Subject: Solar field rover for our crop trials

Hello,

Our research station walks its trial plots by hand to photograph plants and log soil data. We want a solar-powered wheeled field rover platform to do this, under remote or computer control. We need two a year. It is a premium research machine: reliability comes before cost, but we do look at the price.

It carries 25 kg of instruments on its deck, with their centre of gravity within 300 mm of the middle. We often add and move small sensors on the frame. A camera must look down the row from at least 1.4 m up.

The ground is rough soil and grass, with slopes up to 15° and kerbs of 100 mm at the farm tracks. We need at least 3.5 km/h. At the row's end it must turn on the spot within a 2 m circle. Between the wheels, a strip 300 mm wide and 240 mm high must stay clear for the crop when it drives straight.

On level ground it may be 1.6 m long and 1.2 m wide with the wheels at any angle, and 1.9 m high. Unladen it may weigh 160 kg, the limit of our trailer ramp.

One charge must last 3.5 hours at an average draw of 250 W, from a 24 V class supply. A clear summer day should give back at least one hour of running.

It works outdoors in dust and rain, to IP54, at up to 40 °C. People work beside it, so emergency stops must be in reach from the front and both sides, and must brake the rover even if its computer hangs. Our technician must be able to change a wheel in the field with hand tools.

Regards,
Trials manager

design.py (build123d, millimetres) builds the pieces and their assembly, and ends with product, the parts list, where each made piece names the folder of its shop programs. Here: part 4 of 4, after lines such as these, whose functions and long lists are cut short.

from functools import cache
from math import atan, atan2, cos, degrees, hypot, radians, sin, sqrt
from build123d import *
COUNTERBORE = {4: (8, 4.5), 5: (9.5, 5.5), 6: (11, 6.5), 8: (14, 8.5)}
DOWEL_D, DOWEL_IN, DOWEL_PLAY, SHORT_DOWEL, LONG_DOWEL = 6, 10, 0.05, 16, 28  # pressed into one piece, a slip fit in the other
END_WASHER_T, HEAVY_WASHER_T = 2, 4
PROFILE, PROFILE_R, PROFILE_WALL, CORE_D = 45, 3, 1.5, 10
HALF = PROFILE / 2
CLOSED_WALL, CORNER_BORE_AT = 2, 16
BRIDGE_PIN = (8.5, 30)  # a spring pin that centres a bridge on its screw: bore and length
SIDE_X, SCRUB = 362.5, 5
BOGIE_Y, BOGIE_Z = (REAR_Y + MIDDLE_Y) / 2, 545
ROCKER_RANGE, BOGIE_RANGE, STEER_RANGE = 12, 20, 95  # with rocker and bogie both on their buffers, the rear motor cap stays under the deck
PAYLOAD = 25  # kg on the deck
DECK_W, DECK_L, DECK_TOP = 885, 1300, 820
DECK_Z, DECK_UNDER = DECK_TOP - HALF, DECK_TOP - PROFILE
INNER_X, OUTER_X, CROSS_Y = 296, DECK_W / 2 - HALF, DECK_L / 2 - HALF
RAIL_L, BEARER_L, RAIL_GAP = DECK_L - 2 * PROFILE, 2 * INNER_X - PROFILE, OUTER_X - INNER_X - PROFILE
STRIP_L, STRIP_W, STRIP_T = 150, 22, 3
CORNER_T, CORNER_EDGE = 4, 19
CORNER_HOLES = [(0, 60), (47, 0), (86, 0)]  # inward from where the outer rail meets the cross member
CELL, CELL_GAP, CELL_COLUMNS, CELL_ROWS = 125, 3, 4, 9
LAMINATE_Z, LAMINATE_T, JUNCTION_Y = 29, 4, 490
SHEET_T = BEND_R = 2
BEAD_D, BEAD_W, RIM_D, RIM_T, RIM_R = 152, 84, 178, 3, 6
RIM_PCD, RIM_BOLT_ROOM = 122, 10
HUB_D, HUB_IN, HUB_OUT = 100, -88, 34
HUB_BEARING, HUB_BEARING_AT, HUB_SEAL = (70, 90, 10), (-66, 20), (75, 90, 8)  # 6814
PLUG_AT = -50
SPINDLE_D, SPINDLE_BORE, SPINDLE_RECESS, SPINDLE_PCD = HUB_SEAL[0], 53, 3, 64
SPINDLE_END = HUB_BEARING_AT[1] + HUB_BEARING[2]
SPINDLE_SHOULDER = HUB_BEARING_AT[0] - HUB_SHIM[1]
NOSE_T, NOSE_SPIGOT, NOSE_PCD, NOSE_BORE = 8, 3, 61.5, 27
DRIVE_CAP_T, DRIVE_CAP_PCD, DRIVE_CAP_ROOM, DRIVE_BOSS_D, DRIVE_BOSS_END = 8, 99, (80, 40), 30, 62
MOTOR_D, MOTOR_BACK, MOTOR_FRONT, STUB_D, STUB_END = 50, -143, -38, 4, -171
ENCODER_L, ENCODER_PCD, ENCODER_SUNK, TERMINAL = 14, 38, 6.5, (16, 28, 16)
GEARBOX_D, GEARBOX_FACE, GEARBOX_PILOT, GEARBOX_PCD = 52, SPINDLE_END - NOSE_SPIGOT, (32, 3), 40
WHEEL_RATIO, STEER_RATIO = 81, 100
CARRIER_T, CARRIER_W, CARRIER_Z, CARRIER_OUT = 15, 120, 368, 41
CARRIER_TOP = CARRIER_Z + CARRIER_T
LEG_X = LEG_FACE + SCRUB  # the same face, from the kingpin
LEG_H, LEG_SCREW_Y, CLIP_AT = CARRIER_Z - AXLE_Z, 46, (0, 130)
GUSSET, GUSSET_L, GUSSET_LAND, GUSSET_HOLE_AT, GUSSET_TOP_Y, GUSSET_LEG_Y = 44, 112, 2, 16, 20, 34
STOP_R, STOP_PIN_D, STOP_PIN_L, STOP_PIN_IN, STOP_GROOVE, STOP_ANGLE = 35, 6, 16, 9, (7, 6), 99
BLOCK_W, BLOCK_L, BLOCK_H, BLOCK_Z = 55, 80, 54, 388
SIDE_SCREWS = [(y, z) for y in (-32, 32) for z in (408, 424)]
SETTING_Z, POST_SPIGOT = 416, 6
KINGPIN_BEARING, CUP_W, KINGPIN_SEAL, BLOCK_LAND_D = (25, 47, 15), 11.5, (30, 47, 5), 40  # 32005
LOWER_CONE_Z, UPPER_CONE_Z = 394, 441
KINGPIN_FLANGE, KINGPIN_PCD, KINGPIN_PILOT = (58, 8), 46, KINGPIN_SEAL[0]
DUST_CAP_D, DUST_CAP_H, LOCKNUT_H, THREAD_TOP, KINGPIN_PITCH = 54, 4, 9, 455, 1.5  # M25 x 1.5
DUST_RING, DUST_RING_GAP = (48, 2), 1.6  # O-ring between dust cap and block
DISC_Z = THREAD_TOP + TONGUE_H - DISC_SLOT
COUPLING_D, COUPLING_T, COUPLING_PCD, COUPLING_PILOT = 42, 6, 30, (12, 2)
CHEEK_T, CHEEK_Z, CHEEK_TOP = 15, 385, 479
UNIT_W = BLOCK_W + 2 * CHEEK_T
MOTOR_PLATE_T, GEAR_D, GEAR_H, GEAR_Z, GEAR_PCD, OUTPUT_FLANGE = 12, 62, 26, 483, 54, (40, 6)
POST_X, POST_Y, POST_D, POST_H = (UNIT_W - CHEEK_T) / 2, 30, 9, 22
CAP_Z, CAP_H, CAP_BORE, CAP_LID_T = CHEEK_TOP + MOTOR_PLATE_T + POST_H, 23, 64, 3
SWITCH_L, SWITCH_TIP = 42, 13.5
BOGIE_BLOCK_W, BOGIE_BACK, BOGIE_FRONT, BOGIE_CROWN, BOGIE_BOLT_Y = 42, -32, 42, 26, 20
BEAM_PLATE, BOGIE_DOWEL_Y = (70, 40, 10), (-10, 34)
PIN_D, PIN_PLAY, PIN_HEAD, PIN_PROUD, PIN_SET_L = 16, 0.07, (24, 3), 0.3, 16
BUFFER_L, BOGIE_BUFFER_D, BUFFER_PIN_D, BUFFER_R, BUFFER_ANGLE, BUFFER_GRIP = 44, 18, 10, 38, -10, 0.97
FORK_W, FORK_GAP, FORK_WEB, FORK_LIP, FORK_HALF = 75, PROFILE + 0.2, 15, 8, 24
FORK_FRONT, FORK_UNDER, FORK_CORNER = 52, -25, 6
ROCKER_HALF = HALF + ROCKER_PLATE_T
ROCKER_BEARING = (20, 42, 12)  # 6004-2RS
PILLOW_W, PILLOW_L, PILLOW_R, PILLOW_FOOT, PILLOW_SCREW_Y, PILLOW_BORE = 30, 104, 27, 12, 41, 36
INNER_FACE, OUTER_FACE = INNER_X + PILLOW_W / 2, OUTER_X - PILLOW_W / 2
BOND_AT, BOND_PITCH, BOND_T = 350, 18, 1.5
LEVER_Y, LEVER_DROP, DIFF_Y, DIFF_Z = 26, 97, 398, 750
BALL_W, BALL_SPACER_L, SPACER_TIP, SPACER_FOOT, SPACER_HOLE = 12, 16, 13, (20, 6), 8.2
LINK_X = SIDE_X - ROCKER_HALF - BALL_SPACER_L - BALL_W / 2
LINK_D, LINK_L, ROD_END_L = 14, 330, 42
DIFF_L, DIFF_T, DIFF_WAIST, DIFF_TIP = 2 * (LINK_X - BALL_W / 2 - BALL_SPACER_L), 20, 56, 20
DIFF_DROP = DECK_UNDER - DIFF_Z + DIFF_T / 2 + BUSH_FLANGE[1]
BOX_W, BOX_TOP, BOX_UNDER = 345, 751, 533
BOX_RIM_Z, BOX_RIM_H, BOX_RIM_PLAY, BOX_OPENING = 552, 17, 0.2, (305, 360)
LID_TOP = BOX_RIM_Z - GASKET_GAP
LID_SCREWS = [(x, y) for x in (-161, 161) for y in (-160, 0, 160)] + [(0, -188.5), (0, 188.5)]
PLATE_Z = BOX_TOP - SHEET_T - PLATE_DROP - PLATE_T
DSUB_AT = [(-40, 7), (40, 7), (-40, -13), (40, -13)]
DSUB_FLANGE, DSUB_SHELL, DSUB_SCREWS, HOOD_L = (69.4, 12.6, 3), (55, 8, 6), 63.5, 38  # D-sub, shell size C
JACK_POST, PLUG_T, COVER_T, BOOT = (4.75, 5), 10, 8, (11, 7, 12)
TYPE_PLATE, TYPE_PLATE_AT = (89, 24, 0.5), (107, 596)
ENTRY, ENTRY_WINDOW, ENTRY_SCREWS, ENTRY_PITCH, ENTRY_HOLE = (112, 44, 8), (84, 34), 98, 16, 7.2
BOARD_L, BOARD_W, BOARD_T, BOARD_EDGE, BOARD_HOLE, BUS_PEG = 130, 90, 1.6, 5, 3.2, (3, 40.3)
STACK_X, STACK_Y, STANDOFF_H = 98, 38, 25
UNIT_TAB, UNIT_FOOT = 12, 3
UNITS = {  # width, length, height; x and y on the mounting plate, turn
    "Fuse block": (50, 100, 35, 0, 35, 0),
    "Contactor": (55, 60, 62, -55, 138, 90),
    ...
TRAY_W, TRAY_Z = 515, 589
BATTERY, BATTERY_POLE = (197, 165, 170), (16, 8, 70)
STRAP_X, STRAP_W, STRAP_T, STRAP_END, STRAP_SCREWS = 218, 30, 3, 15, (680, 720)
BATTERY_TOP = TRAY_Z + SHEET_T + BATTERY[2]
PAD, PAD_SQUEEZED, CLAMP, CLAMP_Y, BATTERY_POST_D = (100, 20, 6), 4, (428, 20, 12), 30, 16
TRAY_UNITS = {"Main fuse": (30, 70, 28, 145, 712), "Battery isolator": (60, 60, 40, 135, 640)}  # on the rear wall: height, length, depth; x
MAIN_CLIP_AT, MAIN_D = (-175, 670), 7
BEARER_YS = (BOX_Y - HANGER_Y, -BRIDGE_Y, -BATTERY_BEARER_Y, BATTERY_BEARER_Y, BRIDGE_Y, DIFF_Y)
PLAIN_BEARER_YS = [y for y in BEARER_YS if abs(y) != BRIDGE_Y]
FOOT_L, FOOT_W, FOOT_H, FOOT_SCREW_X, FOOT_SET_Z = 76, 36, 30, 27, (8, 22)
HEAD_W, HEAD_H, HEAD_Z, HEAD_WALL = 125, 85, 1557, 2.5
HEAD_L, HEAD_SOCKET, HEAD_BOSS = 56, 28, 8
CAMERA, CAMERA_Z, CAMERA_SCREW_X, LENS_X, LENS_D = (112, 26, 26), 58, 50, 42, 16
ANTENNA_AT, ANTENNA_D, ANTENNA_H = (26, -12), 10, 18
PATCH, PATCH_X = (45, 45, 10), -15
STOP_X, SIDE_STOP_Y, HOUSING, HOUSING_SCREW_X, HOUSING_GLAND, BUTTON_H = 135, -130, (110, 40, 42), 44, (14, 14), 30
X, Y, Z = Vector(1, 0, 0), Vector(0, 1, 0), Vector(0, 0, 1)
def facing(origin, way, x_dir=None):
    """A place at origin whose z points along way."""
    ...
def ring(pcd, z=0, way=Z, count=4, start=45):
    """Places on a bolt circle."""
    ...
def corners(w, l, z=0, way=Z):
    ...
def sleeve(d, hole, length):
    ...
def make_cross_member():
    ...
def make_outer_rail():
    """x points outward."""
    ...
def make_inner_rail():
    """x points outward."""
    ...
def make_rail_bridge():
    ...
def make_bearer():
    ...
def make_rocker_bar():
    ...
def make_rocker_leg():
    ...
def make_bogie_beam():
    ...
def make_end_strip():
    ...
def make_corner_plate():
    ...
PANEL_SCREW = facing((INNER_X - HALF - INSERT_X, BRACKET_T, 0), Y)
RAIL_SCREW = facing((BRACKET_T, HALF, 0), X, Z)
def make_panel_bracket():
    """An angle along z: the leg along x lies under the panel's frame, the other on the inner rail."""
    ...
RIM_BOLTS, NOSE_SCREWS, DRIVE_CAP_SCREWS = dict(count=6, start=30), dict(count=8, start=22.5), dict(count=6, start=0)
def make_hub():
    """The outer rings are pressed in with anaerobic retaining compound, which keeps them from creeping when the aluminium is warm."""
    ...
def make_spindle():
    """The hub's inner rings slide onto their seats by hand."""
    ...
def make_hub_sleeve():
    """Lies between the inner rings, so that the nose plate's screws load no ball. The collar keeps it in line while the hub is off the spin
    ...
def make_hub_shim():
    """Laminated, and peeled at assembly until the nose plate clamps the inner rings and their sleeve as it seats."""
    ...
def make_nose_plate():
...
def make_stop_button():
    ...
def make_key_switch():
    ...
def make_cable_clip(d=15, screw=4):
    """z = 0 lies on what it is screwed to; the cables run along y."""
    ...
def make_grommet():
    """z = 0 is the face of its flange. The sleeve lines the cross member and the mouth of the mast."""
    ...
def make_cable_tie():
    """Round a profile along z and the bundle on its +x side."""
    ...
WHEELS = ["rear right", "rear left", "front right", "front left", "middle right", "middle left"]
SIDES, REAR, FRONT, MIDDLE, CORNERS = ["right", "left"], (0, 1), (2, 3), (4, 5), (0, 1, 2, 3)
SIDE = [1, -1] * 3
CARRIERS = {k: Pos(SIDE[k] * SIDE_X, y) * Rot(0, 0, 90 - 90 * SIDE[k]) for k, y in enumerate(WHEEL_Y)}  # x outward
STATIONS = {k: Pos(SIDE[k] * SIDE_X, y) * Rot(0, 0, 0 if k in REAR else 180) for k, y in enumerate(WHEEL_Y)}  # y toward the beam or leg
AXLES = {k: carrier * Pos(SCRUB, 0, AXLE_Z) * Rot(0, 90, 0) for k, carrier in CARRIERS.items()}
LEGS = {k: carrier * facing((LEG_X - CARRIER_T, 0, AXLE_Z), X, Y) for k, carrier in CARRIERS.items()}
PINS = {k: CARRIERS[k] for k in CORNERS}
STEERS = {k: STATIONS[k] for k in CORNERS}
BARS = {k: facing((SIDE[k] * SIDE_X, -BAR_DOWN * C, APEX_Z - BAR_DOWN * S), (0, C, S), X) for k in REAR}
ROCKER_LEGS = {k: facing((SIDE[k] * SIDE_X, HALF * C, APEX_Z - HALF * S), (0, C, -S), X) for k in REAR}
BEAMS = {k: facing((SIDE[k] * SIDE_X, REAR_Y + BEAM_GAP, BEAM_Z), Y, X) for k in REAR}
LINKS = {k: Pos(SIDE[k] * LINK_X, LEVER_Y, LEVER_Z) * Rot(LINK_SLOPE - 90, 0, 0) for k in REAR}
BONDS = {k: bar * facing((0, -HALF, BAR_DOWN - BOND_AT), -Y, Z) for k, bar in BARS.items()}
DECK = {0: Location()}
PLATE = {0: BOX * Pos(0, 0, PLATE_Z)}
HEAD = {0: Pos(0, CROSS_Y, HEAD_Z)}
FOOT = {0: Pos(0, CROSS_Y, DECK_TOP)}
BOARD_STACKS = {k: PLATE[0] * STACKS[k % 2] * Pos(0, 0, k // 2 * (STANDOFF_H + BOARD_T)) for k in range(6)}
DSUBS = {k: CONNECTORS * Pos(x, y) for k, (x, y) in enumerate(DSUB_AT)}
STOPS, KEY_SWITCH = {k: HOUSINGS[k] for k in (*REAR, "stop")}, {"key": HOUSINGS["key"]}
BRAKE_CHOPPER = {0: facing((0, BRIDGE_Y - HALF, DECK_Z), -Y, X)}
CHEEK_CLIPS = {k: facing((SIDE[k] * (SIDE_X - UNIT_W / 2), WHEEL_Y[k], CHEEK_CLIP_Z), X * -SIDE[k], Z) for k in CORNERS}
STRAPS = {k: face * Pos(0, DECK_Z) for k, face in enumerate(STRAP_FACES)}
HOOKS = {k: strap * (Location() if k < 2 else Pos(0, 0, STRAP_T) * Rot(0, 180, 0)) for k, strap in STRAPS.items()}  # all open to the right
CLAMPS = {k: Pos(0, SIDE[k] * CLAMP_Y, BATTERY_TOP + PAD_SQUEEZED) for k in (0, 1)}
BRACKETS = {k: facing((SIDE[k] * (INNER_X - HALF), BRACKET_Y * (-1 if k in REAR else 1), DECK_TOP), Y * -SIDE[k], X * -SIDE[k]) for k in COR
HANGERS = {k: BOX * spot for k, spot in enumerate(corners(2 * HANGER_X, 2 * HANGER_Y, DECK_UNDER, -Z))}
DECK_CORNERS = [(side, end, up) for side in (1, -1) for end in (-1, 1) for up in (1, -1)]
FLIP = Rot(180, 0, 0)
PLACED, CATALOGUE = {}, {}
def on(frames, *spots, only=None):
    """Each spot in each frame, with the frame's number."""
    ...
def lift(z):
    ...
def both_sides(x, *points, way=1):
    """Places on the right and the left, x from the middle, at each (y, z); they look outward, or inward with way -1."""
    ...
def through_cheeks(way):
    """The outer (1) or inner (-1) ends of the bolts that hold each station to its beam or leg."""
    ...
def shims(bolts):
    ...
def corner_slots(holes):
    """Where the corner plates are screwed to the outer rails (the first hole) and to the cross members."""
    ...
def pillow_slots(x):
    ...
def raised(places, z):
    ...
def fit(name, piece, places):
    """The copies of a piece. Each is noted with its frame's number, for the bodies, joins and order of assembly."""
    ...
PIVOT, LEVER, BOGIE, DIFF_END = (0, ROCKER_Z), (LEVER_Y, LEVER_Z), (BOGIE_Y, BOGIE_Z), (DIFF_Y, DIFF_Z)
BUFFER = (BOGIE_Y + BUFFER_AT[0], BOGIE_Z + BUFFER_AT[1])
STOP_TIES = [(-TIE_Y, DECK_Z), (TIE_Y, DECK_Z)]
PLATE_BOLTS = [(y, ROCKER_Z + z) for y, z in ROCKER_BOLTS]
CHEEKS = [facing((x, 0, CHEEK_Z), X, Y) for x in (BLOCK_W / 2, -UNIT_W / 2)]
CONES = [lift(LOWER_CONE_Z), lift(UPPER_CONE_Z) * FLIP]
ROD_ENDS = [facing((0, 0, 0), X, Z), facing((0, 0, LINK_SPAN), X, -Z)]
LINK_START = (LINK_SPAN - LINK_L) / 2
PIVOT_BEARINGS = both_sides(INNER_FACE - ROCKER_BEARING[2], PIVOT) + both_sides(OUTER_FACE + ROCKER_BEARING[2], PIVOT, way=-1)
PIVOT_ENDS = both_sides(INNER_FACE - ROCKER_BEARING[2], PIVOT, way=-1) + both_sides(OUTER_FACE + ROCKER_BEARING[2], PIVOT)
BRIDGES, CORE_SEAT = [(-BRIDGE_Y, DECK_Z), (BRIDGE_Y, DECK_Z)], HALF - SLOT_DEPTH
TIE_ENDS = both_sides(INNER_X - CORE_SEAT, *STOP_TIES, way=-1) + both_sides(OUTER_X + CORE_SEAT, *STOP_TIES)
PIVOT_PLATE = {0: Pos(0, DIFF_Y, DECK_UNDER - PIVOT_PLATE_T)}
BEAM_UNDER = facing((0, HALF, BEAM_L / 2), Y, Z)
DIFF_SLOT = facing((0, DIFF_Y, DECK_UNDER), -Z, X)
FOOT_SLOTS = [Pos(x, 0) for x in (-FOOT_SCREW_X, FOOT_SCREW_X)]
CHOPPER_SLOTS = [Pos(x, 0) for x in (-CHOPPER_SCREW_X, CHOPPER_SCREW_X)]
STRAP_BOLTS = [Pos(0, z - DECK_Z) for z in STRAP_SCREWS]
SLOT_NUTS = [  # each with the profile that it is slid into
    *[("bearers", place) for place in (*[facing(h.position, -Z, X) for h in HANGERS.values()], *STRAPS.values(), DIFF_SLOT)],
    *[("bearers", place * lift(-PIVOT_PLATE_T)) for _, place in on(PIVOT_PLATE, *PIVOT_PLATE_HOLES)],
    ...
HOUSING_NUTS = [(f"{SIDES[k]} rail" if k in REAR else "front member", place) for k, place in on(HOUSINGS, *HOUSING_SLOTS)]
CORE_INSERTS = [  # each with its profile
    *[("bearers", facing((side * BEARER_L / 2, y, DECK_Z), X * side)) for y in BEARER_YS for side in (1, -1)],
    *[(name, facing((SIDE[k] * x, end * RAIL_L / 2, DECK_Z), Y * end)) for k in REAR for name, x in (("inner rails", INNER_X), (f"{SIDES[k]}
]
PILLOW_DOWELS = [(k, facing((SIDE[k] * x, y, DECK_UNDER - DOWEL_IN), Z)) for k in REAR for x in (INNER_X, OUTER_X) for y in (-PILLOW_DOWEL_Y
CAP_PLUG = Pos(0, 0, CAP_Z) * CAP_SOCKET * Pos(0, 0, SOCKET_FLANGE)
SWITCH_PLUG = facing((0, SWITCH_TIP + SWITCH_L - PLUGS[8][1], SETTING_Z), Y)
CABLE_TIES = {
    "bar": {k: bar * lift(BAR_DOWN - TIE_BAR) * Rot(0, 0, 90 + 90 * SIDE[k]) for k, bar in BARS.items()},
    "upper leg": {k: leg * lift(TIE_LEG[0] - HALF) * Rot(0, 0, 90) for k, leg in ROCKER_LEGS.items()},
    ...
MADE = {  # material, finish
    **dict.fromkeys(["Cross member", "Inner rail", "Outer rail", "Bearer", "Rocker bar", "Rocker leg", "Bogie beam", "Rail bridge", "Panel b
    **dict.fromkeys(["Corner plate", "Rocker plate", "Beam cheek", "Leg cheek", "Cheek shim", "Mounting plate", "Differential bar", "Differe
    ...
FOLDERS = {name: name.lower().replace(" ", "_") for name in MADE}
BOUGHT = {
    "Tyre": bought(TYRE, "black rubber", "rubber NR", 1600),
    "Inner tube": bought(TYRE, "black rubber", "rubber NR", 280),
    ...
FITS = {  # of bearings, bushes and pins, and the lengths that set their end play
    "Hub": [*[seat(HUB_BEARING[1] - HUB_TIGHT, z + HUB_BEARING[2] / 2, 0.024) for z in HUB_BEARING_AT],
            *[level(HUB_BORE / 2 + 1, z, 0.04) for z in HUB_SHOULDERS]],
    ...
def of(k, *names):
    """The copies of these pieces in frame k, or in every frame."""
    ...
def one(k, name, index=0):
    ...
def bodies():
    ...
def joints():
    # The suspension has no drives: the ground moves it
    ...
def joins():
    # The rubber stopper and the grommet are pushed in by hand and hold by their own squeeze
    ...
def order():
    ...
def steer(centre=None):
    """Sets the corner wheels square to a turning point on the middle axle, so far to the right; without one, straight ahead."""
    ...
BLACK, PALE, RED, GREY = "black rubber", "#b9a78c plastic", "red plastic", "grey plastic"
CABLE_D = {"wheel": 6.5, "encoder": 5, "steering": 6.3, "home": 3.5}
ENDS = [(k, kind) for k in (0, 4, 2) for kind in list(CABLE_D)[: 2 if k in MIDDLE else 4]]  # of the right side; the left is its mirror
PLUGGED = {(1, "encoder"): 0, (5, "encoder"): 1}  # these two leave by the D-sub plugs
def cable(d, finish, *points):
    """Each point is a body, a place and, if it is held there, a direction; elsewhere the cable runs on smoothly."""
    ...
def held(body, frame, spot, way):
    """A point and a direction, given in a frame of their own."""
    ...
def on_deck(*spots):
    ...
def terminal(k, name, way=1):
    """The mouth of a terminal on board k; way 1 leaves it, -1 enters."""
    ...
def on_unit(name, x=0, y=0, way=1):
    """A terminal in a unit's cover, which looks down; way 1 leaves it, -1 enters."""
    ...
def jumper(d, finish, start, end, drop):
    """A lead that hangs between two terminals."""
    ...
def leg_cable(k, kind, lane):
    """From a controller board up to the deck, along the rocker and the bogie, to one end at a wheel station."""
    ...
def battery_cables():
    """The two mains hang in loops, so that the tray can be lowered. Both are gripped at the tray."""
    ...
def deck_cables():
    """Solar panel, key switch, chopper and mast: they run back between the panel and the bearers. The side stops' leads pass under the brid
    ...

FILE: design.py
def box_cables():
    found = [
        jumper(4, RED, on_unit("Contactor", 18, -12), on_unit("Fuse block", -18, 46, -1), 20),
        jumper(4, GREY, on_unit("Fuse block", 18, 30), on_unit("Contactor", 0, 12, -1), 25),
        jumper(4, RED, on_unit("Fuse block", -18, 30), on_unit("Converter", -10, 0, -1), 25),
        jumper(5, RED, on_unit("Fuse block", 0, -40), on_unit("Charge controller", -35, 30, -1), 30),
    ]
    for d, finish, start, end in ((3.5, GREY, on_unit("Contactor", 8, 10), on_unit("Computer", 30, 30, -1)), (5, RED, on_unit("Converter", -25, -15), on_unit("Computer", 42, 0, -1)),
                                  (6, RED, on_unit("Contactor", 22, 10), on_unit("Precharge module", 10, 0, -1))):
        found.append(cable(d, finish, start, *on_deck((4, -350, 645), (0, -440, 645)), end))
    for socket, d, finish, end in ((2, 4, GREY, on_unit("Computer", -15, -25, -1)), (3, 5, RED, on_unit("Charge controller", -20, -25, -1))):
        found.append(cable(d, finish, held("deck", DSUBS[socket], (0, 0, -10), -Z), *on_deck((end[1].X / 2 + DSUBS[socket].position.X / 2, -578, 668)), end))
    found += [jumper(3.5, GREY, on_unit("Computer", x, y), on_unit(unit, 0, 5, -1), 22) for unit, x, y in (("Satellite receiver", 0, -10), ("Inertial sensor", -20, 0), ("Radio", 20, -20))]
    for k in range(6):
        end = terminal(k, "supply", -1)
        found.append(cable(5.5, RED, on_unit("Fuse block", SIDE[k] * 8, SIDE[k] * 5 * (k // 2) - SIDE[k] * 10), *on_deck((SIDE[k] * 20, end[1].Y - SIDE[k] * 24, min(end[1].Z + 6, 675))), end))
    bus = [terminal(k, "bus") for k in (1, 3, 5, 4, 2, 0)]
    found.append(jumper(3.5, GREY, on_unit("Computer", 42, 30), terminal(1, "bus", -1), 15))
    found.append(jumper(3.5, RED, on_unit("Contactor", 22, -8), terminal(0, "bus", -1), 15))
    for (_, start, way), (_, end, back) in zip(bus, bus[1:]):
        found.append(cable(3.5, GREY, ("deck", start, way), ("deck", (start + end) / 2 + (way + back) * 7), ("deck", end, -back)))
    for (k, kind), plug in PLUGGED.items():
        found.append(cable(4, GREY, held("deck", DSUBS[plug], (0, 0, -10), -Z), *on_deck((DSUB_AT[plug][0] - 40, -585, 675), (-28, -480, 662)), terminal(k, kind, -1)))
    return found


# Rails
#   Battery, 25.6 V 40 Ah: two 12.8 V blocks in series, then the 70 A main fuse and the isolator, both outside on the tray, and 10 mm2 to the contactor's line side and to the minus bar.
#     The line side feeds two fuses of the fuse block.
#   Charging, 10 A fuse: the charge controller takes 18 V 5.6 A from the panel on 2 x 1.5 mm2, or a bench supply from the covered D-sub socket.
#   Logic, 5 A fuse: key switch, converter, 12 V to the computer. Its USB ports give 5 V to camera, satellite receiver, inertial sensor and radio.
#   Drives, 25.6 V: contactor, fuse block, then 25 A and 2 x 4 mm2 to the 30 A plug of each of the six controller boards. The computer holds the sum of their battery currents under 65 A.
#   Precharge: at the key's start position the module fills the boards' 12 mF through 4.7 ohm (5.5 A, 0.2 s), and only then lets the contactor pull in.
#   Chopper, 15 A fuse on the drives' side, 2 x 1.5 mm2: above 30.5 V it burns up to 340 W of braking power that a full, cold or disconnected battery does not take.
#   Stop, from the logic fuse, 0.75 mm2: the three buttons lie in series, in two channels. One holds the contactor's coil, through an auxiliary contact, so that it stays out after a stop.
#     The other, through the second auxiliary contact, is the stop line, 1.7 A, to terminal "bus" of each board. It alone feeds the brake coils and the gate drivers,
#     so a stop drops all six brakes and shuts all bridges by wire, whatever the motors generate. The computer runs on, and reads that line.
# Each wheel station has one controller board, on a CAN bus that runs from the computer from board to board.
#   Wheel motor, 8 A, 18 A peak, limited by a shunt in its lead: half bridges 1 and 2, terminal "wheel", 30 A, 2 x 2.5 mm2.
#   Wheel encoder, 5 V, 12 kHz at full speed: terminal "encoder", 6 x 0.25 mm2. The rear left and middle left ones pass the D-sub plugs.
#   Steering motor, 3.5 A, 9 A peak, limited by shunts in two phases: half bridges 3 to 5, terminal "steering", 16 A; its encoder's leads, in the same sheath, go to terminal "hall".
#   Brake of each wheel, 0.25 A: from the stop line to a low-side switch, by two cores of the encoder's cable.
#   Home switch, 24 V: terminal "home", 3 x 0.14 mm2.
# The open D-sub socket is the computer's service port. A cable is drawn as one strand with all its cores, and without its plugs in box and head, ring terminals and pole caps
# The two antennas' coaxial leads and the camera's lead run down inside the mast; their plugs at the head (MMCX, and M5 on the camera) pass its grommet. A thin wire bonds each rocker to the deck.
def cables():
    legs = [cable(CABLE_D[kind], PALE if (k + side, kind) in PLUGGED else BLACK, *leg_cable(k + side, kind, lane)) for side in (0, 1) for lane, (k, kind) in enumerate(ENDS)]
    return legs + battery_cables() + deck_cables() + box_cables()


if __name__ == "__main__":
    end_washer, lock_nut = washer("wide washer ISO 7093 8.4 x 24 x 2", 24, END_WASHER_T), nut("ISO7040", 8, 6.8)
    motor_end, housing, small_plug = make_motor_end(), make_housing(), round_plug(8)
    assembly = Compound(children=[
        # Deck
        *fit("Cross member", make_cross_member(), [(k, facing((-DECK_W / 2, y, DECK_Z), X, Y)) for k, y in enumerate((-CROSS_Y, CROSS_Y))]),  # Cross member
        *fit("Inner rail", make_inner_rail(), [(k, facing((SIDE[k] * INNER_X, -RAIL_L / 2, DECK_Z), Y, X * SIDE[k])) for k in REAR]),  # Inner rail
        *fit("Outer rail", make_outer_rail(), [(k, facing((SIDE[k] * OUTER_X, -RAIL_L / 2, DECK_Z), Y, X * SIDE[k])) for k in REAR]),  # Outer rail
        *fit("Bearer", make_bearer(), on(DECK, *[facing((-BEARER_L / 2, y, DECK_Z), X, Y) for y in BEARER_YS])),  # Bearer
        *fit("Slot nut", slot_nut(8, 0), SLOT_NUTS),  # Slot nut
        *fit("Core insert", make_core_insert(), CORE_INSERTS),  # Core insert
        *fit("Bearer screw", cap_screw(8, 45), both_sides(INNER_X + CORE_SEAT, *[(y, DECK_Z) for y in PLAIN_BEARER_YS])),  # Bearer screw
        *fit("Rail bridge", make_rail_bridge(), both_sides(INNER_X + HALF, *BRIDGES)),  # Rail bridge
        *fit("Bridge pin", sleeve(CORE_D, *BRIDGE_PIN), both_sides(INNER_X + HALF, *BRIDGES)),  # Bridge pin
        *fit("Bridge screw", cap_screw(8, 170), both_sides(OUTER_X + CORE_SEAT, *BRIDGES)),  # Bridge screw
        *fit("End strip", make_end_strip(), on(DECK, *[facing((side * (INNER_X + OUTER_X) / 2, end * DECK_L / 2, DECK_Z), Y * end, X) for side in (1, -1) for end in (-1, 1)])),  # End strip
        *fit("Rail screw", button_screw(8, 65), on(DECK, *[facing((side * x, end * (DECK_L / 2 + STRIP_T), DECK_Z), Y * end) for side in (1, -1) for end in (-1, 1) for x in (INNER_X, OUTER_X)])),  # Rail screw
        *fit("Corner plate", make_corner_plate(), [(up, facing((side * OUTER_X, end * CROSS_Y, DECK_Z + up * (HALF + CORNER_T / 2)), Z * side * end, X * -side) * lift(-CORNER_T / 2)) for side, end, up in DECK_CORNERS]),  # Corner plate
        *fit("Corner screw", button_screw(8, 16), [(0, place * lift(CORNER_T)) for *_, place in corner_slots(CORNER_HOLES)]),  # Corner screw
        *fit("Panel frame", make_panel_frame(), on(DECK, lift(DECK_TOP))),  # Panel frame
        *fit("Panel laminate", make_laminate(), on(DECK, lift(DECK_TOP + LAMINATE_Z))),  # Panel laminate
        *fit("Solar cells", make_cell_string(), on(DECK, *[lift(DECK_TOP + LAMINATE_Z + LAMINATE_T) * spot for spot in GridLocations(CELL + CELL_GAP, 0, CELL_COLUMNS, 1)])),  # Solar cells
        *fit("Junction box", make_junction_box(), on(DECK, facing((0, JUNCTION_Y, DECK_TOP + LAMINATE_Z), -Z, X))),  # Junction box
        *fit("Panel bracket", make_panel_bracket(), on(BRACKETS)),  # Panel bracket
        *fit("Panel bracket screw", button_screw(8, 16), on(BRACKETS, RAIL_SCREW)),  # Panel bracket screw
        *fit("Panel screw", cap_screw(6, 12), on(BRACKETS, PANEL_SCREW)),  # Panel screw
        *fit("Stop housing", housing, on(STOPS)),  # Stop housing
        *fit("Emergency stop button", make_stop_button(), on(STOPS)),  # Emergency stop button
        *fit("Switch housing", housing, on(KEY_SWITCH)),  # Switch housing
        *fit("Key switch", make_key_switch(), on(KEY_SWITCH)),  # Key switch
        *fit("Housing slot nut", slot_nut(5, 0), HOUSING_NUTS),  # Housing slot nut
        *fit("Housing screw", cap_screw(5, 50), raised(HOUSING_NUTS, HOUSING[1])),  # Housing screw
        *fit("Brake chopper", make_brake_chopper(), on(BRAKE_CHOPPER)),  # Brake chopper
        *fit("Chopper screw", button_screw(8, 16), raised(on(BRAKE_CHOPPER, *CHOPPER_SLOTS), UNIT_FOOT)),  # Chopper screw
        # Mast
        *fit("Mast foot", make_mast_foot(), on(FOOT)),  # Mast foot
        *fit("Foot screw", cap_screw(8, 25), on(FOOT, *[lift(PILLOW_FOOT) * slot for slot in FOOT_SLOTS])),  # Foot screw
        *fit("Mast set screw", set_screw(6, 10), on(FOOT, *[facing((0, FOOT_W / 2, z), Y) for z in FOOT_SET_Z])),  # Mast set screw
        *fit("Mast grommet", make_grommet(), on(FOOT, lift(-PROFILE))),  # Mast grommet
        *fit("Mast", make_mast(), on(FOOT)),  # Mast
        *fit("Head shell", make_head_shell(), on(HEAD)),  # Head shell
        *fit("Head lid", make_head_lid(), on(HEAD, facing((0, HEAD_L / 2, HEAD_H / 2), Y, -X))),  # Head lid
        *fit("Head screw", tapping_screw(), on(HEAD, *[facing((x, HEAD_L / 2 + SHEET_T, z), Y) for x, z in HEAD_SCREWS])),  # Head screw
        *fit("Stereo camera", make_camera(), on(HEAD, facing((0, HEAD_L / 2 - CAMERA[1] - 2, CAMERA_Z), Y, -X))),  # Stereo camera
        *fit("Camera screw", button_screw(4, 35), on(HEAD, *[facing((x, -HEAD_L / 2, CAMERA_Z), -Y) for x in (-CAMERA_SCREW_X, CAMERA_SCREW_X)])),  # Camera screw
        *fit("Antenna", make_antenna(), on(HEAD, Pos(*ANTENNA_AT, HEAD_H))),  # Antenna
        *fit("Antenna nut", nut("ISO4035", 6, 3), on(HEAD, Pos(*ANTENNA_AT, HEAD_H - HEAD_WALL) * FLIP)),  # Antenna nut
        *fit("Satellite antenna", make_patch_antenna(), on(HEAD, Pos(PATCH_X, 0, HEAD_H - HEAD_WALL - PATCH[2]))),  # Satellite antenna
        # Electronics box
        *fit("Box shell", make_box_shell(), on(DECK, SHELL)),  # Box shell
        *fit("Box rim", make_box_rim(), on(DECK, BOX * lift(BOX_RIM_Z))),  # Box rim
        *fit("Lid standoff", clinch_standoff(), on(DECK, *[BOX * Pos(x, y, BOX_RIM_Z + SHEET_T) * FLIP for x, y in LID_SCREWS])),  # Lid standoff
        *fit("Lid gasket", make_lid_gasket(), on(DECK, BOX * lift(LID_TOP))),  # Lid gasket
        *fit("Box lid", make_box_lid(), on(DECK, BOX * lift(LID_TOP) * FLIP)),  # Box lid
        *fit("Lid screw", button_screw(4, 8), on(DECK, *[BOX * Pos(x, y, LID_TOP - SHEET_T) * FLIP for x, y in LID_SCREWS])),  # Lid screw
        *fit("Box spacer", make_box_spacer(), on(HANGERS)),  # Box spacer
        *fit("Plate spacer", make_plate_spacer(), on(HANGERS, lift(DECK_UNDER - BOX_TOP + SHEET_T))),  # Plate spacer
        *fit("Hanger screw", cap_screw(8, 50), on(HANGERS, lift(DECK_UNDER - PLATE_Z))),  # Hanger screw
        *fit("Type plate", make_type_plate(), on(DECK, REAR_WALL * Pos(*TYPE_PLATE_AT))),  # Type plate
        *fit("Connector panel", make_connector_panel(), on(DECK, CONNECTORS)),  # Connector panel
        *fit("Connector panel screw", button_screw(4, 12), on({0: CONNECTORS}, *[lift(SHEET_T) * bolt for bolt in CONNECTOR_BOLTS])),  # Connector panel screw
        *fit("Connector panel nut", nut("ISO4032", 4, 3.2), on({0: CONNECTORS}, *[lift(-SHEET_T) * bolt * FLIP for bolt in CONNECTOR_BOLTS])),  # Connector panel nut
        *fit("D-sub socket", make_dsub_socket(), on(DSUBS)),  # D-sub socket
        *fit("Jack post", make_jack_post(), on(DSUBS, *[lift(SHEET_T) * bolt for bolt in DSUB_BOLTS])),  # Jack post
        *fit("D-sub plug", make_dsub_plug(), on(DSUBS, lift(SHEET_T), only=(0, 1))),  # D-sub plug
        *fit("Plug screw", cap_screw(3, 8), on(DSUBS, *[lift(SHEET_T + PLUG_T) * bolt for bolt in DSUB_BOLTS], only=(0, 1))),  # Plug screw
        *fit("Plug boot", make_plug_boot(), on(DSUBS, lift(SHEET_T + HOOD_L), only=(0, 1))),  # Plug boot
        *fit("D-sub cover", make_dsub_cover(), on(DSUBS, lift(SHEET_T), only=(3,))),  # D-sub cover
        *fit("Cover screw", cap_screw(3, 6), on(DSUBS, *[lift(SHEET_T + COVER_T) * bolt for bolt in DSUB_BOLTS], only=(3,))),  # Cover screw
        *fit("Cable entry", make_cable_entry(), on(ENTRIES)),  # Cable entry
        *fit("Entry insert", make_entry_insert(), on(ENTRIES)),  # Entry insert
        *fit("Entry screw", button_screw(4, 16), on(ENTRIES, *[lift(ENTRY[2]) * bolt for bolt in ENTRY_BOLTS])),  # Entry screw
        *fit("Entry nut", nut("ISO4032", 4, 3.2), on(ENTRIES, *[lift(-SHEET_T) * bolt * FLIP for bolt in ENTRY_BOLTS])),  # Entry nut
        *fit("Vent", make_vent(), on(DECK, VENT)),  # Vent
        *fit("Vent nut", nut("ISO4035", 12, 6, "x1.5"), on(DECK, VENT * lift(-SHEET_T) * FLIP)),  # Vent nut
        *fit("Mounting plate", make_mounting_plate(), on(PLATE)),  # Mounting plate
        *fit("Fuse block", make_unit("Fuse block"), on(PLATE, unit_place("Fuse block"))),  # Fuse block
        *fit("Contactor", make_unit("Contactor"), on(PLATE, unit_place("Contactor"))),  # Contactor
        *fit("Precharge module", make_unit("Precharge module"), on(PLATE, unit_place("Precharge module"))),  # Precharge module
        *fit("Converter", make_unit("Converter"), on(PLATE, unit_place("Converter"))),  # Converter
        *fit("Computer", make_unit("Computer"), on(PLATE, unit_place("Computer"))),  # Computer
        *fit("Charge controller", make_unit("Charge controller"), on(PLATE, unit_place("Charge controller"))),  # Charge controller
        *fit("Satellite receiver", make_unit("Satellite receiver"), on(PLATE, unit_place("Satellite receiver"))),  # Satellite receiver
        *fit("Inertial sensor", make_unit("Inertial sensor"), on(PLATE, unit_place("Inertial sensor"))),  # Inertial sensor
        *fit("Radio", make_unit("Radio"), on(PLATE, unit_place("Radio"))),  # Radio
        *fit("Unit screw", cap_screw(4, 8), on(PLATE, *[unit_place(name) * lift(UNIT_FOOT) * hole for name in UNITS for hole in unit_holes(name)])),  # Unit screw
        *fit("Standoff", make_standoff(), on(BOARD_STACKS, *BOARD_HOLES)),  # Standoff
        *fit("Controller board", make_controller_board(), on(BOARD_STACKS, lift(STANDOFF_H))),  # Controller board
        *fit("Board screw", cap_screw(3, 6), on(BOARD_STACKS, *[lift(STANDOFF_H + BOARD_T) * hole for hole in BOARD_HOLES], only=MIDDLE)),  # Board screw
        # Battery
        *fit("Battery tray", make_battery_tray(), on(DECK, lift(TRAY_Z))),  # Battery tray
        *fit("Tray nut", clinch_nut(), on(STRAPS, *[lift(-SHEET_T) * bolt * FLIP for bolt in STRAP_BOLTS])),  # Tray nut
        *fit("Battery strap", make_battery_strap(), on(HOOKS)),  # Battery strap
        *fit("Tray screw", button_screw(5, 10), on(STRAPS, *[lift(STRAP_T) * bolt for bolt in STRAP_BOLTS])),  # Tray screw
        *fit("Strap screw", button_screw(8, 16), on(STRAPS, lift(STRAP_T))),  # Strap screw
        *fit("Battery", make_battery(), on(DECK, *[Pos(side * BATTERY[0] / 2, 0, TRAY_Z + SHEET_T) for side in (1, -1)])),  # Battery
        *fit("Battery post", make_battery_post(), on({0: lift(TRAY_Z + SHEET_T)}, *BATTERY_POSTS)),  # Battery post
        *fit("Tray floor screw", button_screw(5, 10), on({0: lift(TRAY_Z)}, *[post * FLIP for post in BATTERY_POSTS])),  # Tray floor screw
        *fit("Battery clamp", make_battery_clamp(), on(CLAMPS)),  # Battery clamp
        *fit("Battery pad", make_battery_pad(), on(CLAMPS, *[Pos(side * BATTERY[0] / 2, 0) * FLIP for side in (1, -1)])),  # Battery pad
        *fit("Clamp screw", button_screw(5, 20), on({0: lift(BATTERY_TOP + PAD_SQUEEZED + CLAMP[2])}, *BATTERY_POSTS)),  # Clamp screw
        *fit("Tray stud", clinch_stud(12), on(DECK, *[place * lift(-SHEET_T) for place in (*UNIT_STUDS, MAIN_CLIP)])),  # Tray stud
        *fit("Main fuse", make_unit("Main fuse", 5), on(DECK, ON_TRAY["Main fuse"])),  # Main fuse
        *fit("Battery isolator", make_unit("Battery isolator", 5), on(DECK, ON_TRAY["Battery isolator"])),  # Battery isolator
        *fit("Isolator key", make_isolator_key(), on(DECK, ON_TRAY["Battery isolator"] * lift(TRAY_UNITS["Battery isolator"][2]))),  # Isolator key
        *fit("Main clip", make_cable_clip(MAIN_D, 5), on(DECK, MAIN_CLIP)),  # Main clip
        *fit("Stud nut", nut("ISO7040", 5, 4.7), on(DECK, *[place * lift(UNIT_FOOT) for place in UNIT_STUDS], MAIN_CLIP * lift(1))),  # Stud nut
        # Rockers
        *fit("Pillow block", make_pillow_block(), both_sides(INNER_FACE - PILLOW_W, PIVOT) + both_sides(OUTER_FACE + PILLOW_W, PIVOT, way=-1)),  # Pillow block
        *fit("Pillow screw", cap_screw(8, 25), raised(pillow_slots(INNER_X) + pillow_slots(OUTER_X), PILLOW_FOOT)),  # Pillow screw
        *fit("Pillow dowel", dowel(DOWEL_D, LONG_DOWEL), PILLOW_DOWELS),  # Pillow dowel
        *fit("Rocker bearing outer ring", outer_ring(*ROCKER_BEARING), PIVOT_BEARINGS),  # Rocker bearing outer ring
        *fit("Rocker bearing inner ring", inner_ring(*ROCKER_BEARING), PIVOT_BEARINGS),  # Rocker bearing inner ring
        *fit("Rocker shaft", make_rocker_shaft(), both_sides(INNER_FACE, PIVOT)),  # Rocker shaft
        *fit("Rocker hub", make_rocker_hub(), both_sides(SIDE_X - HALF, PIVOT)),  # Rocker hub
        *fit("Shaft spacer", make_shaft_spacer(), both_sides(SIDE_X + ROCKER_HALF, PIVOT)),  # Shaft spacer
        *fit("Shaft washer", washer("heavy washer DIN 6340 8.4 x 23 x 4", 23, HEAVY_WASHER_T), PIVOT_ENDS),  # Shaft washer
        *fit("Shaft screw", button_screw(8, 16), raised(PIVOT_ENDS, HEAVY_WASHER_T)),  # Shaft screw
        *fit("Rocker bar", make_rocker_bar(), on(BARS)),  # Rocker bar
        *fit("Rocker leg", make_rocker_leg(), on(ROCKER_LEGS)),  # Rocker leg
        *fit("Rocker plate", make_rocker_plate(), [(k, facing((SIDE[k] * SIDE_X + x, *PIVOT), X, Y)) for k in REAR for x in (HALF, -ROCKER_HALF)]),  # Rocker plate
        *fit("Rocker bolt", button_screw(8, 65), both_sides(SIDE_X + ROCKER_HALF, *PLATE_BOLTS)),  # Rocker bolt
        *fit("Rocker nut", lock_nut, both_sides(SIDE_X - ROCKER_HALF, *PLATE_BOLTS, way=-1)),  # Rocker nut
        *fit("Bonding slot nut", slot_nut(5, -BOND_PITCH / 2, BOND_PITCH / 2), on(BONDS)),  # Bonding slot nut
        *fit("Bonding lug", make_bonding_lug(), on(BONDS)),  # Bonding lug
        *fit("Bonding screw", cap_screw(5, 12), on(BONDS, Pos(-BOND_PITCH / 2, 0, BOND_T), Pos(BOND_PITCH / 2, 0, BOND_T))),  # Bonding screw
        *fit("Stop tie", make_stop_tie(), both_sides(INNER_X + HALF, *STOP_TIES)),  # Stop tie
        *fit("Rocker buffer", make_rocker_buffer(), both_sides(INNER_X + HALF + 0.5, *STOP_TIES)),  # Rocker buffer
        *fit("Tie screw", cap_screw(8, 45), TIE_ENDS),  # Tie screw
        # Differential
        *fit("Lever spacer", make_lever_spacer(), both_sides(SIDE_X - HALF, LEVER)),  # Lever spacer
        *fit("Lever bolt", cap_screw(8, 100), both_sides(SIDE_X + ROCKER_HALF, LEVER)),  # Lever bolt
        *fit("Lever nut", lock_nut, both_sides(LINK_X - BALL_W / 2, LEVER, way=-1)),  # Lever nut
        *fit("Ball spacer", make_ball_spacer(), both_sides(SIDE_X - ROCKER_HALF, LEVER, way=-1) + both_sides(DIFF_L / 2, DIFF_END)),  # Ball spacer
        *fit("Differential link", make_differential_link(), on(LINKS, lift(LINK_START))),  # Differential link
        *fit("Link nut", nut("ISO4035", 8, 4), on(LINKS, lift(LINK_START) * FLIP, lift(LINK_START + LINK_L))),  # Link nut
        *fit("Rod end", make_rod_end(), on(LINKS, *ROD_ENDS)),  # Rod end
        *fit("Rod end ball", make_rod_end_ball(), on(LINKS, *ROD_ENDS)),  # Rod end ball
        *fit("Link screw", cap_screw(8, 45), both_sides(LINK_X + BALL_W / 2, DIFF_END)),  # Link screw
        *fit("Differential bar", make_differential_bar(), on(DECK, Pos(0, DIFF_Y, DIFF_Z - DIFF_T / 2))),  # Differential bar
        *fit("Pivot plate", make_pivot_plate(), on(PIVOT_PLATE)),  # Pivot plate
        *fit("Pivot plate screw", countersunk_screw(8, 20), on(PIVOT_PLATE, *PIVOT_PLATE_HOLES)),  # Pivot plate screw
        *fit("Differential pivot", make_differential_pivot(), on(DECK, Pos(0, DIFF_Y, DECK_UNDER - DIFF_DROP))),  # Differential pivot
        *fit("Pivot washer", end_washer, on(DECK, DIFF_SLOT * lift(DIFF_DROP))),  # Pivot washer
        *fit("Pivot screw", cap_screw(8, 50), on(DECK, DIFF_SLOT * lift(DIFF_DROP + END_WASHER_T))),  # Pivot screw
        # Bogies
        *fit("Bush", make_bush(), both_sides(SIDE_X - BOGIE_BLOCK_W / 2, BOGIE) + both_sides(SIDE_X + BOGIE_BLOCK_W / 2, BOGIE, way=-1) + [("bar", Pos(0, DIFF_Y, DIFF_Z - DIFF_T / 2))]),  # Bush
        *fit("Fork", make_fork(), on(BARS)),  # Fork
        *fit("Fork screw", cap_screw(8, 35), on(BARS, *corners(2 * CORNER_BORE_AT, 2 * CORNER_BORE_AT, -FORK_WEB, -Z))),  # Fork screw
        *fit("Bogie pin", make_bogie_pin(), both_sides(SIDE_X + FORK_W / 2, BOGIE, way=-1)),  # Bogie pin
        *fit("Pin washer", end_washer, both_sides(SIDE_X - FORK_W / 2 - PIN_PROUD, BOGIE, way=-1)),  # Pin washer
        *fit("Pin screw", button_screw(8, 16), both_sides(SIDE_X - FORK_W / 2 - PIN_PROUD - END_WASHER_T, BOGIE, way=-1)),  # Pin screw
        *fit("Pin set screw", set_screw(6, PIN_SET_L), on(BARS, PIN_SET * lift(FORK_UNDER + (PIN_D - PIN_PLAY) / 2 + PIN_SET_L))),  # Pin set screw
        *fit("Buffer pin", dowel(BUFFER_PIN_D, 70), both_sides(SIDE_X - 35, BUFFER)),  # Buffer pin
        *fit("Bogie buffer", make_bogie_buffer(), both_sides(SIDE_X - BUFFER_L / 2, BUFFER)),  # Bogie buffer
        *fit("Bogie block", make_bogie_block(), [(k, facing((SIDE[k] * SIDE_X - BOGIE_BLOCK_W / 2, *BOGIE), X, Y)) for k in REAR]),  # Bogie block
        *fit("Bogie dowel", dowel(DOWEL_D, LONG_DOWEL), [(k, Pos(SIDE[k] * SIDE_X, BOGIE_Y + y, CHEEK_TOP + DOWEL_IN) * FLIP) for k in REAR for y in BOGIE_DOWEL_Y]),  # Bogie dowel
        *fit("Bogie beam", make_bogie_beam(), on(BEAMS)),  # Bogie beam
        *fit("Beam plate", make_beam_plate(), on(BEAMS, BEAM_UNDER)),  # Beam plate
        *fit("Beam screw", cap_screw(8, 70), on(BEAMS, *[BEAM_UNDER * Pos(x, 0, BEAM_PLATE[2]) for x in (-BOGIE_BOLT_Y, BOGIE_BOLT_Y)])),  # Beam screw
        *fit("Cable tie", make_cable_tie(), [((where, k), place) for where, ties in CABLE_TIES.items() for k, place in ties.items()]),  # Cable tie
        # Steering units and middle posts
        *fit("Beam cheek", make_beam_cheek(), on(STATIONS, *CHEEKS, only=REAR + MIDDLE)),  # Beam cheek
        *fit("Leg cheek", make_leg_cheek(), on(STATIONS, *CHEEKS, only=FRONT)),  # Leg cheek

        *fit("Cheek shim", make_cheek_shim(), on(STATIONS, *shims(BEAM_BOLTS), only=REAR + MIDDLE) + on(STATIONS, *shims(FOOT_BOLTS), only=FRONT)),  # Cheek shim
        *fit("Cheek bolt", cap_screw(8, 100), through_cheeks(1)),  # Cheek bolt
        *fit("Cheek nut", lock_nut, through_cheeks(-1)),  # Cheek nut
        *fit("Cheek screw", button_screw(6, 25), on(STATIONS, *[facing((side * UNIT_W / 2, y, z), X * side) for side in (1, -1) for y, z in SIDE_SCREWS])),  # Cheek screw
        *fit("Middle post", make_middle_post(), on(CARRIERS, lift(CARRIER_TOP), only=MIDDLE)),  # Middle post
        *fit("Post screw", cap_screw(6, 25), on(CARRIERS, *ring(KINGPIN_PCD, CARRIER_Z, -Z), only=MIDDLE)),  # Post screw
        *fit("Stop pin", dowel(STOP_PIN_D, STOP_PIN_L), on(PINS, Pos(-STOP_R, 0, CHEEK_Z + STOP_PIN_IN) * FLIP)),  # Stop pin
        *fit("Kingpin block", make_kingpin_block(), on(STEERS, lift(BLOCK_Z))),  # Kingpin block
        *fit("Kingpin seal", lip_seal(*KINGPIN_SEAL), on(STEERS, lift(BLOCK_Z))),  # Kingpin seal
        *fit("Kingpin bearing cup", make_bearing_cup(), on(STEERS, *CONES)),  # Kingpin bearing cup
        *fit("Kingpin bearing cone", make_bearing_cone(), on(STEERS, *CONES)),  # Kingpin bearing cone
        *fit("Kingpin", make_kingpin(), on(PINS, lift(CARRIER_Z))),  # Kingpin
        *fit("Kingpin screw", cap_screw(6, 16), on(PINS, *ring(KINGPIN_PCD, CARRIER_TOP - COUNTERBORE[6][1]))),  # Kingpin screw
        *fit("Dust cap", make_dust_cap(), on(PINS, lift(UPPER_CONE_Z))),  # Dust cap
        *fit("Dust ring", o_ring(*DUST_RING), on(PINS, lift(BLOCK_Z + BLOCK_H + DUST_RING_GAP / 2))),  # Dust ring
        *fit("Setting plug", make_setting_plug(), on(STEERS, facing((0, -BLOCK_L / 2, SETTING_Z), -Y))),  # Setting plug
        *fit("Cheek clip", make_cable_clip(), on(CHEEK_CLIPS)),  # Cheek clip
        *fit("Cheek clip screw", cap_screw(4, 8), on(CHEEK_CLIPS, lift(1))),  # Cheek clip screw
        *fit("Kingpin locknut", make_locknut(), on(PINS, lift(UPPER_CONE_Z + DUST_CAP_H))),  # Kingpin locknut
        *fit("Home switch", make_home_switch(), on(STEERS, facing((0, SWITCH_TIP, SETTING_Z), Y))),  # Home switch
        *fit("Home switch nut", nut("ISO4035", 8, 4, "x1"), on(STEERS, facing((0, BLOCK_L / 2, SETTING_Z), Y, X))),  # Home switch nut
        *fit("Switch plug", small_plug, on(STEERS, SWITCH_PLUG)),  # Switch plug
        *fit("Coupling disc", make_coupling_disc(), on(PINS, lift(DISC_Z))),  # Coupling disc
        *fit("Coupling hub", make_coupling_hub(), on(PINS, lift(GEAR_Z - OUTPUT_FLANGE[1]))),  # Coupling hub
        *fit("Coupling screw", cap_screw(4, 8), on(PINS, *ring(COUPLING_PCD, GEAR_Z - OUTPUT_FLANGE[1] - COUPLING_T + COUNTERBORE[4][1], -Z))),  # Coupling screw
        *fit("Motor plate", make_motor_plate(), on(STEERS, lift(CHEEK_TOP))),  # Motor plate
        *fit("Gear screw", cap_screw(4, 12), on(STEERS, *ring(GEAR_PCD, CHEEK_TOP, -Z))),  # Gear screw
        *fit("Steering gear", make_steering_gear(), on(STEERS, lift(GEAR_Z))),  # Steering gear
        *fit("Steering flexspline", make_steering_output(), on(STEERS, lift(GEAR_Z))),  # Steering flexspline
        *fit("Wave generator", make_wave_generator(), on(STEERS, lift(GEAR_Z))),  # Wave generator
        *fit("Steering rotor", make_steering_rotor(), on(STEERS, lift(GEAR_Z))),  # Steering rotor
        *fit("Steering stator", make_steering_stator(), on(STEERS, lift(GEAR_Z))),  # Steering stator
        *fit("Steering encoder", make_steering_encoder(), on(STEERS, lift(GEAR_Z))),  # Steering encoder
        *fit("Cap post", make_cap_post(), on(STEERS, *corners(2 * POST_X, 2 * POST_Y, CAP_Z - POST_H))),  # Cap post
        *fit("Motor cap", make_motor_cap(), on(STEERS, lift(CAP_Z))),  # Motor cap
        *fit("Cap lid", make_cap_lid(), on(STEERS, lift(CAP_Z + CAP_H))),  # Cap lid
        *fit("Cap screw", cap_screw(5, 70), on(STEERS, *corners(2 * POST_X, 2 * POST_Y, CAP_Z + CAP_H + CAP_LID_T))),  # Cap screw
        *fit("Cap socket", make_cap_socket(), on(STEERS, lift(CAP_Z) * CAP_SOCKET)),  # Cap socket
        *fit("Cap plug", round_plug(16), on(STEERS, CAP_PLUG)),  # Cap plug
        # Carriers
        *fit("Carrier top", make_carrier_top(), on(CARRIERS, lift(CARRIER_Z))),  # Carrier top
        *fit("Carrier leg", make_carrier_leg(), on(LEGS)),  # Carrier leg
        *fit("Leg dowel", dowel(DOWEL_D, SHORT_DOWEL), on(CARRIERS, *[Pos(x, y, CARRIER_Z - DOWEL_IN) for x, y in LEG_DOWELS])),  # Leg dowel
        *fit("Clocking dowel", dowel(DOWEL_D, SHORT_DOWEL), on(PINS, Pos(*CLOCK_DOWEL, CARRIER_Z + DOWEL_IN) * FLIP) + on(CARRIERS, Pos(*CLOCK_DOWEL, CARRIER_TOP - DOWEL_IN), only=MIDDLE)),  # Clocking dowel
        *fit("Gusset", make_gusset(), on(CARRIERS, facing((LEG_X, 0, CARRIER_Z), Y, X))),  # Gusset
        *fit("Gusset screw", cap_screw(6, 20), on(CARRIERS, *[Pos(x, y, CARRIER_TOP - COUNTERBORE[6][1]) for x, y in GUSSET_SCREWS])),  # Gusset screw
        *fit("Leg screw", cap_screw(6, 20), on(CARRIERS, *[Pos(x, y, CARRIER_TOP - COUNTERBORE[6][1]) for x, y in LEG_SCREWS]) + on(LEGS, *[facing((x, LEG_H - GUSSET_HOLE_AT, COUNTERBORE[6][1]), -Z) for x in (-GUSSET_LEG_Y, GUSSET_LEG_Y)])),  # Leg screw
        *fit("Cable clip", make_cable_clip(), on(LEGS, facing((*CLIP_AT, 0), -Z, X))),  # Cable clip
        *fit("Clip screw", cap_screw(4, 8), on(LEGS, facing((*CLIP_AT, -1), -Z))),  # Clip screw
        *fit("Spindle", make_spindle(), on(AXLES)),  # Spindle
        *fit("Spindle screw", cap_screw(6, 25), on(LEGS, *ring(SPINDLE_PCD, 0, -Z))),  # Spindle screw
        *fit("Nose plate", make_nose_plate(), on(AXLES)),  # Nose plate
        *fit("Nose screw", cap_screw(4, 12), on(AXLES, *ring(NOSE_PCD, SPINDLE_END + NOSE_T - COUNTERBORE[4][1], **NOSE_SCREWS))),  # Nose screw
        *fit("Gearbox screw", cap_screw(5, 12), on(AXLES, *ring(GEARBOX_PCD, SPINDLE_END + NOSE_T - COUNTERBORE[5][1]))),  # Gearbox screw
        *fit("Wheel motor", make_wheel_motor(), on(AXLES)),  # Wheel motor
        *fit("Wheel rotor", make_wheel_rotor(), on(AXLES)),  # Wheel rotor
        *fit("Wheel gearbox", make_wheel_gearbox(), on(AXLES)),  # Wheel gearbox
        *fit("Gearbox output", make_wheel_output(), on(AXLES)),  # Gearbox output
        *fit("Rear wheel brake", motor_end, on(AXLES, only=REAR)),  # Rear wheel brake
        *fit("Wheel brake", motor_end, on(AXLES, only=FRONT + MIDDLE)),  # Wheel brake
        *fit("Motor end screw", cap_screw(3, 12), on(AXLES, *ring(ENCODER_PCD, MOTOR_BACK - ENCODER_L + ENCODER_SUNK, -Z, 2, 90))),  # Motor end screw
        *fit("Motor plug", round_plug(12, male=True), on(AXLES, MOTOR_SOCKET)),  # Motor plug
        *fit("Brake plug", small_plug, on(AXLES, BRAKE_SOCKET)),  # Brake plug
        # Wheels
        *fit("Hub bearing inner ring", inner_ring(*HUB_BEARING), on(AXLES, *map(lift, HUB_BEARING_AT))),  # Hub bearing inner ring
        *fit("Hub bearing outer ring", outer_ring(*HUB_BEARING), on(AXLES, *map(lift, HUB_BEARING_AT))),  # Hub bearing outer ring
        *fit("Hub seal", lip_seal(*HUB_SEAL), on(AXLES, lift(HUB_IN))),  # Hub seal
        *fit("Hub shim", make_hub_shim(), on(AXLES, lift(SPINDLE_SHOULDER))),  # Hub shim
        *fit("Hub sleeve", make_hub_sleeve(), on(AXLES)),  # Hub sleeve
        *fit("Hub", make_hub(), on(AXLES)),  # Hub
        *fit("Grease plug", set_screw(6, 6), on(AXLES, facing((-HUB_D / 2, 0, PLUG_AT), -X))),  # Grease plug
        *fit("Key", make_key(), on(AXLES)),  # Key
        *fit("Drive cap", make_drive_cap(), on(AXLES)),  # Drive cap
        *fit("Key set screw", set_screw(4, 6), on(AXLES, KEY_SCREW)),  # Key set screw
        *fit("Drive cap screw", cap_screw(4, 16), on(AXLES, *ring(DRIVE_CAP_PCD, HUB_OUT + DRIVE_CAP_T, **DRIVE_CAP_SCREWS))),  # Drive cap screw
        *fit("Rim half", make_rim_half(), on(AXLES, Location(), FLIP)),  # Rim half
        *fit("Rim bolt", cap_screw(5, 16), on(AXLES, *ring(RIM_PCD, -RIM_T, -Z, **RIM_BOLTS))),  # Rim bolt
        *fit("Rim nut", nut("ISO7040", 5, 4.7), on(AXLES, *ring(RIM_PCD, RIM_T, **RIM_BOLTS))),  # Rim nut
        *fit("Rim screw", cap_screw(6, 16), on(AXLES, *ring(RIM_PCD, RIM_T))),  # Rim screw
        *fit("Inner tube", make_inner_tube(), on(AXLES)),  # Inner tube
        *fit("Tyre", make_tyre(), on(AXLES, only=(0, 2, 4)) + on(AXLES, FLIP, only=(1, 3, 5))),  # Tyre
    ])

    product = {
        "name": "Six-wheeled solar field rover with rocker-bogie suspension",
        "yearly": 2,
        "pieces": {**CATALOGUE, **BOUGHT, **{name: {"folder": FOLDERS[name], "material": material, "finish": finish} for name, (material, finish) in MADE.items()}},
        "bodies": bodies(),
        "joins": joins(),
        "joints": joints(),
        "stops": [{"joint": f"{side} rocker", "at": way * ROCKER_RANGE, "between": [one(k, member), one(k, "Rocker buffer", way > 0)]} for k, side in enumerate(SIDES) for way, member in ((-1, "Rocker bar"), (1, "Rocker leg"))]
        + [{"joint": f"{side} bogie", "at": way * BOGIE_RANGE, "between": of(k, "Bogie block", "Bogie buffer")} for k, side in enumerate(SIDES) for way in (-1, 1)],
        "loops": [{"type": "ball", "between": [f"{side} link", "differential"], "at": [SIDE[k] * LINK_X, *DIFF_END], "axis": list(X)} for k, side in enumerate(SIDES)],
        "couples": [{"follows": f"{wheel} wheel rotor", "drive": f"{wheel} wheel", "ratio": WHEEL_RATIO, "between": of(k, "Wheel rotor", "Gearbox output"), "unit": True} for k, wheel in enumerate(WHEELS)]
        + [{"follows": f"{WHEELS[k]} steering rotor", "drive": f"{WHEELS[k]} steering", "ratio": -STEER_RATIO, "between": of(k, "Wave generator", "Steering flexspline"), "unit": True} for k in CORNERS],
        "drives": [{"joint": f"{wheel} wheel", "by": of(k, "Wheel motor", "Wheel rotor"), "rated": 18, "peak": 42, "speed": 420, "brake": True} for k, wheel in enumerate(WHEELS)]
        + [{"joint": f"{WHEELS[k]} steering", "by": of(k, "Steering stator", "Steering rotor"), "rated": 12, "peak": 30, "speed": 240} for k in CORNERS],
        "rolls": {"along": list(Y), "wheels": [[f"{wheel} wheel", one(k, "Tyre")] for k, wheel in enumerate(WHEELS)]},
        "tools": [{"on": "Panel laminate-1", "at": [0, 0, DECK_TOP + LAMINATE_Z + LAMINATE_T], "payload_kg": PAYLOAD}],
        "carries": [{"on": ["Panel frame-1"], "newtons": round(PAYLOAD * 9.81)}],
        "tolerances": {name: {"general": "ISO 2768-mK", "features": features} for name, features in FITS.items()},
        "cables": cables(),
        "order": order(),
        "show": [
            {"move": {"roll": 900}, "seconds": 1.6},
            {"move": steer(-1200), "seconds": 0.7},
            {"move": steer(0), "seconds": 0.9},
            {"move": steer(), "seconds": 0.7},
            {"move": {"roll": 0}, "seconds": 1.6},
        ],
        "spec": {"size": [2 * (OUTER_X + HOUSING[2] / 2 + BUTTON_H), None, HEAD_Z + HEAD_H + ANTENNA_H], "grams": 130000, "volts": 25.6, "watts": 250, "run_hours": 3.5, "ip": 54, "use": "vehicle, outdoor"},
    }
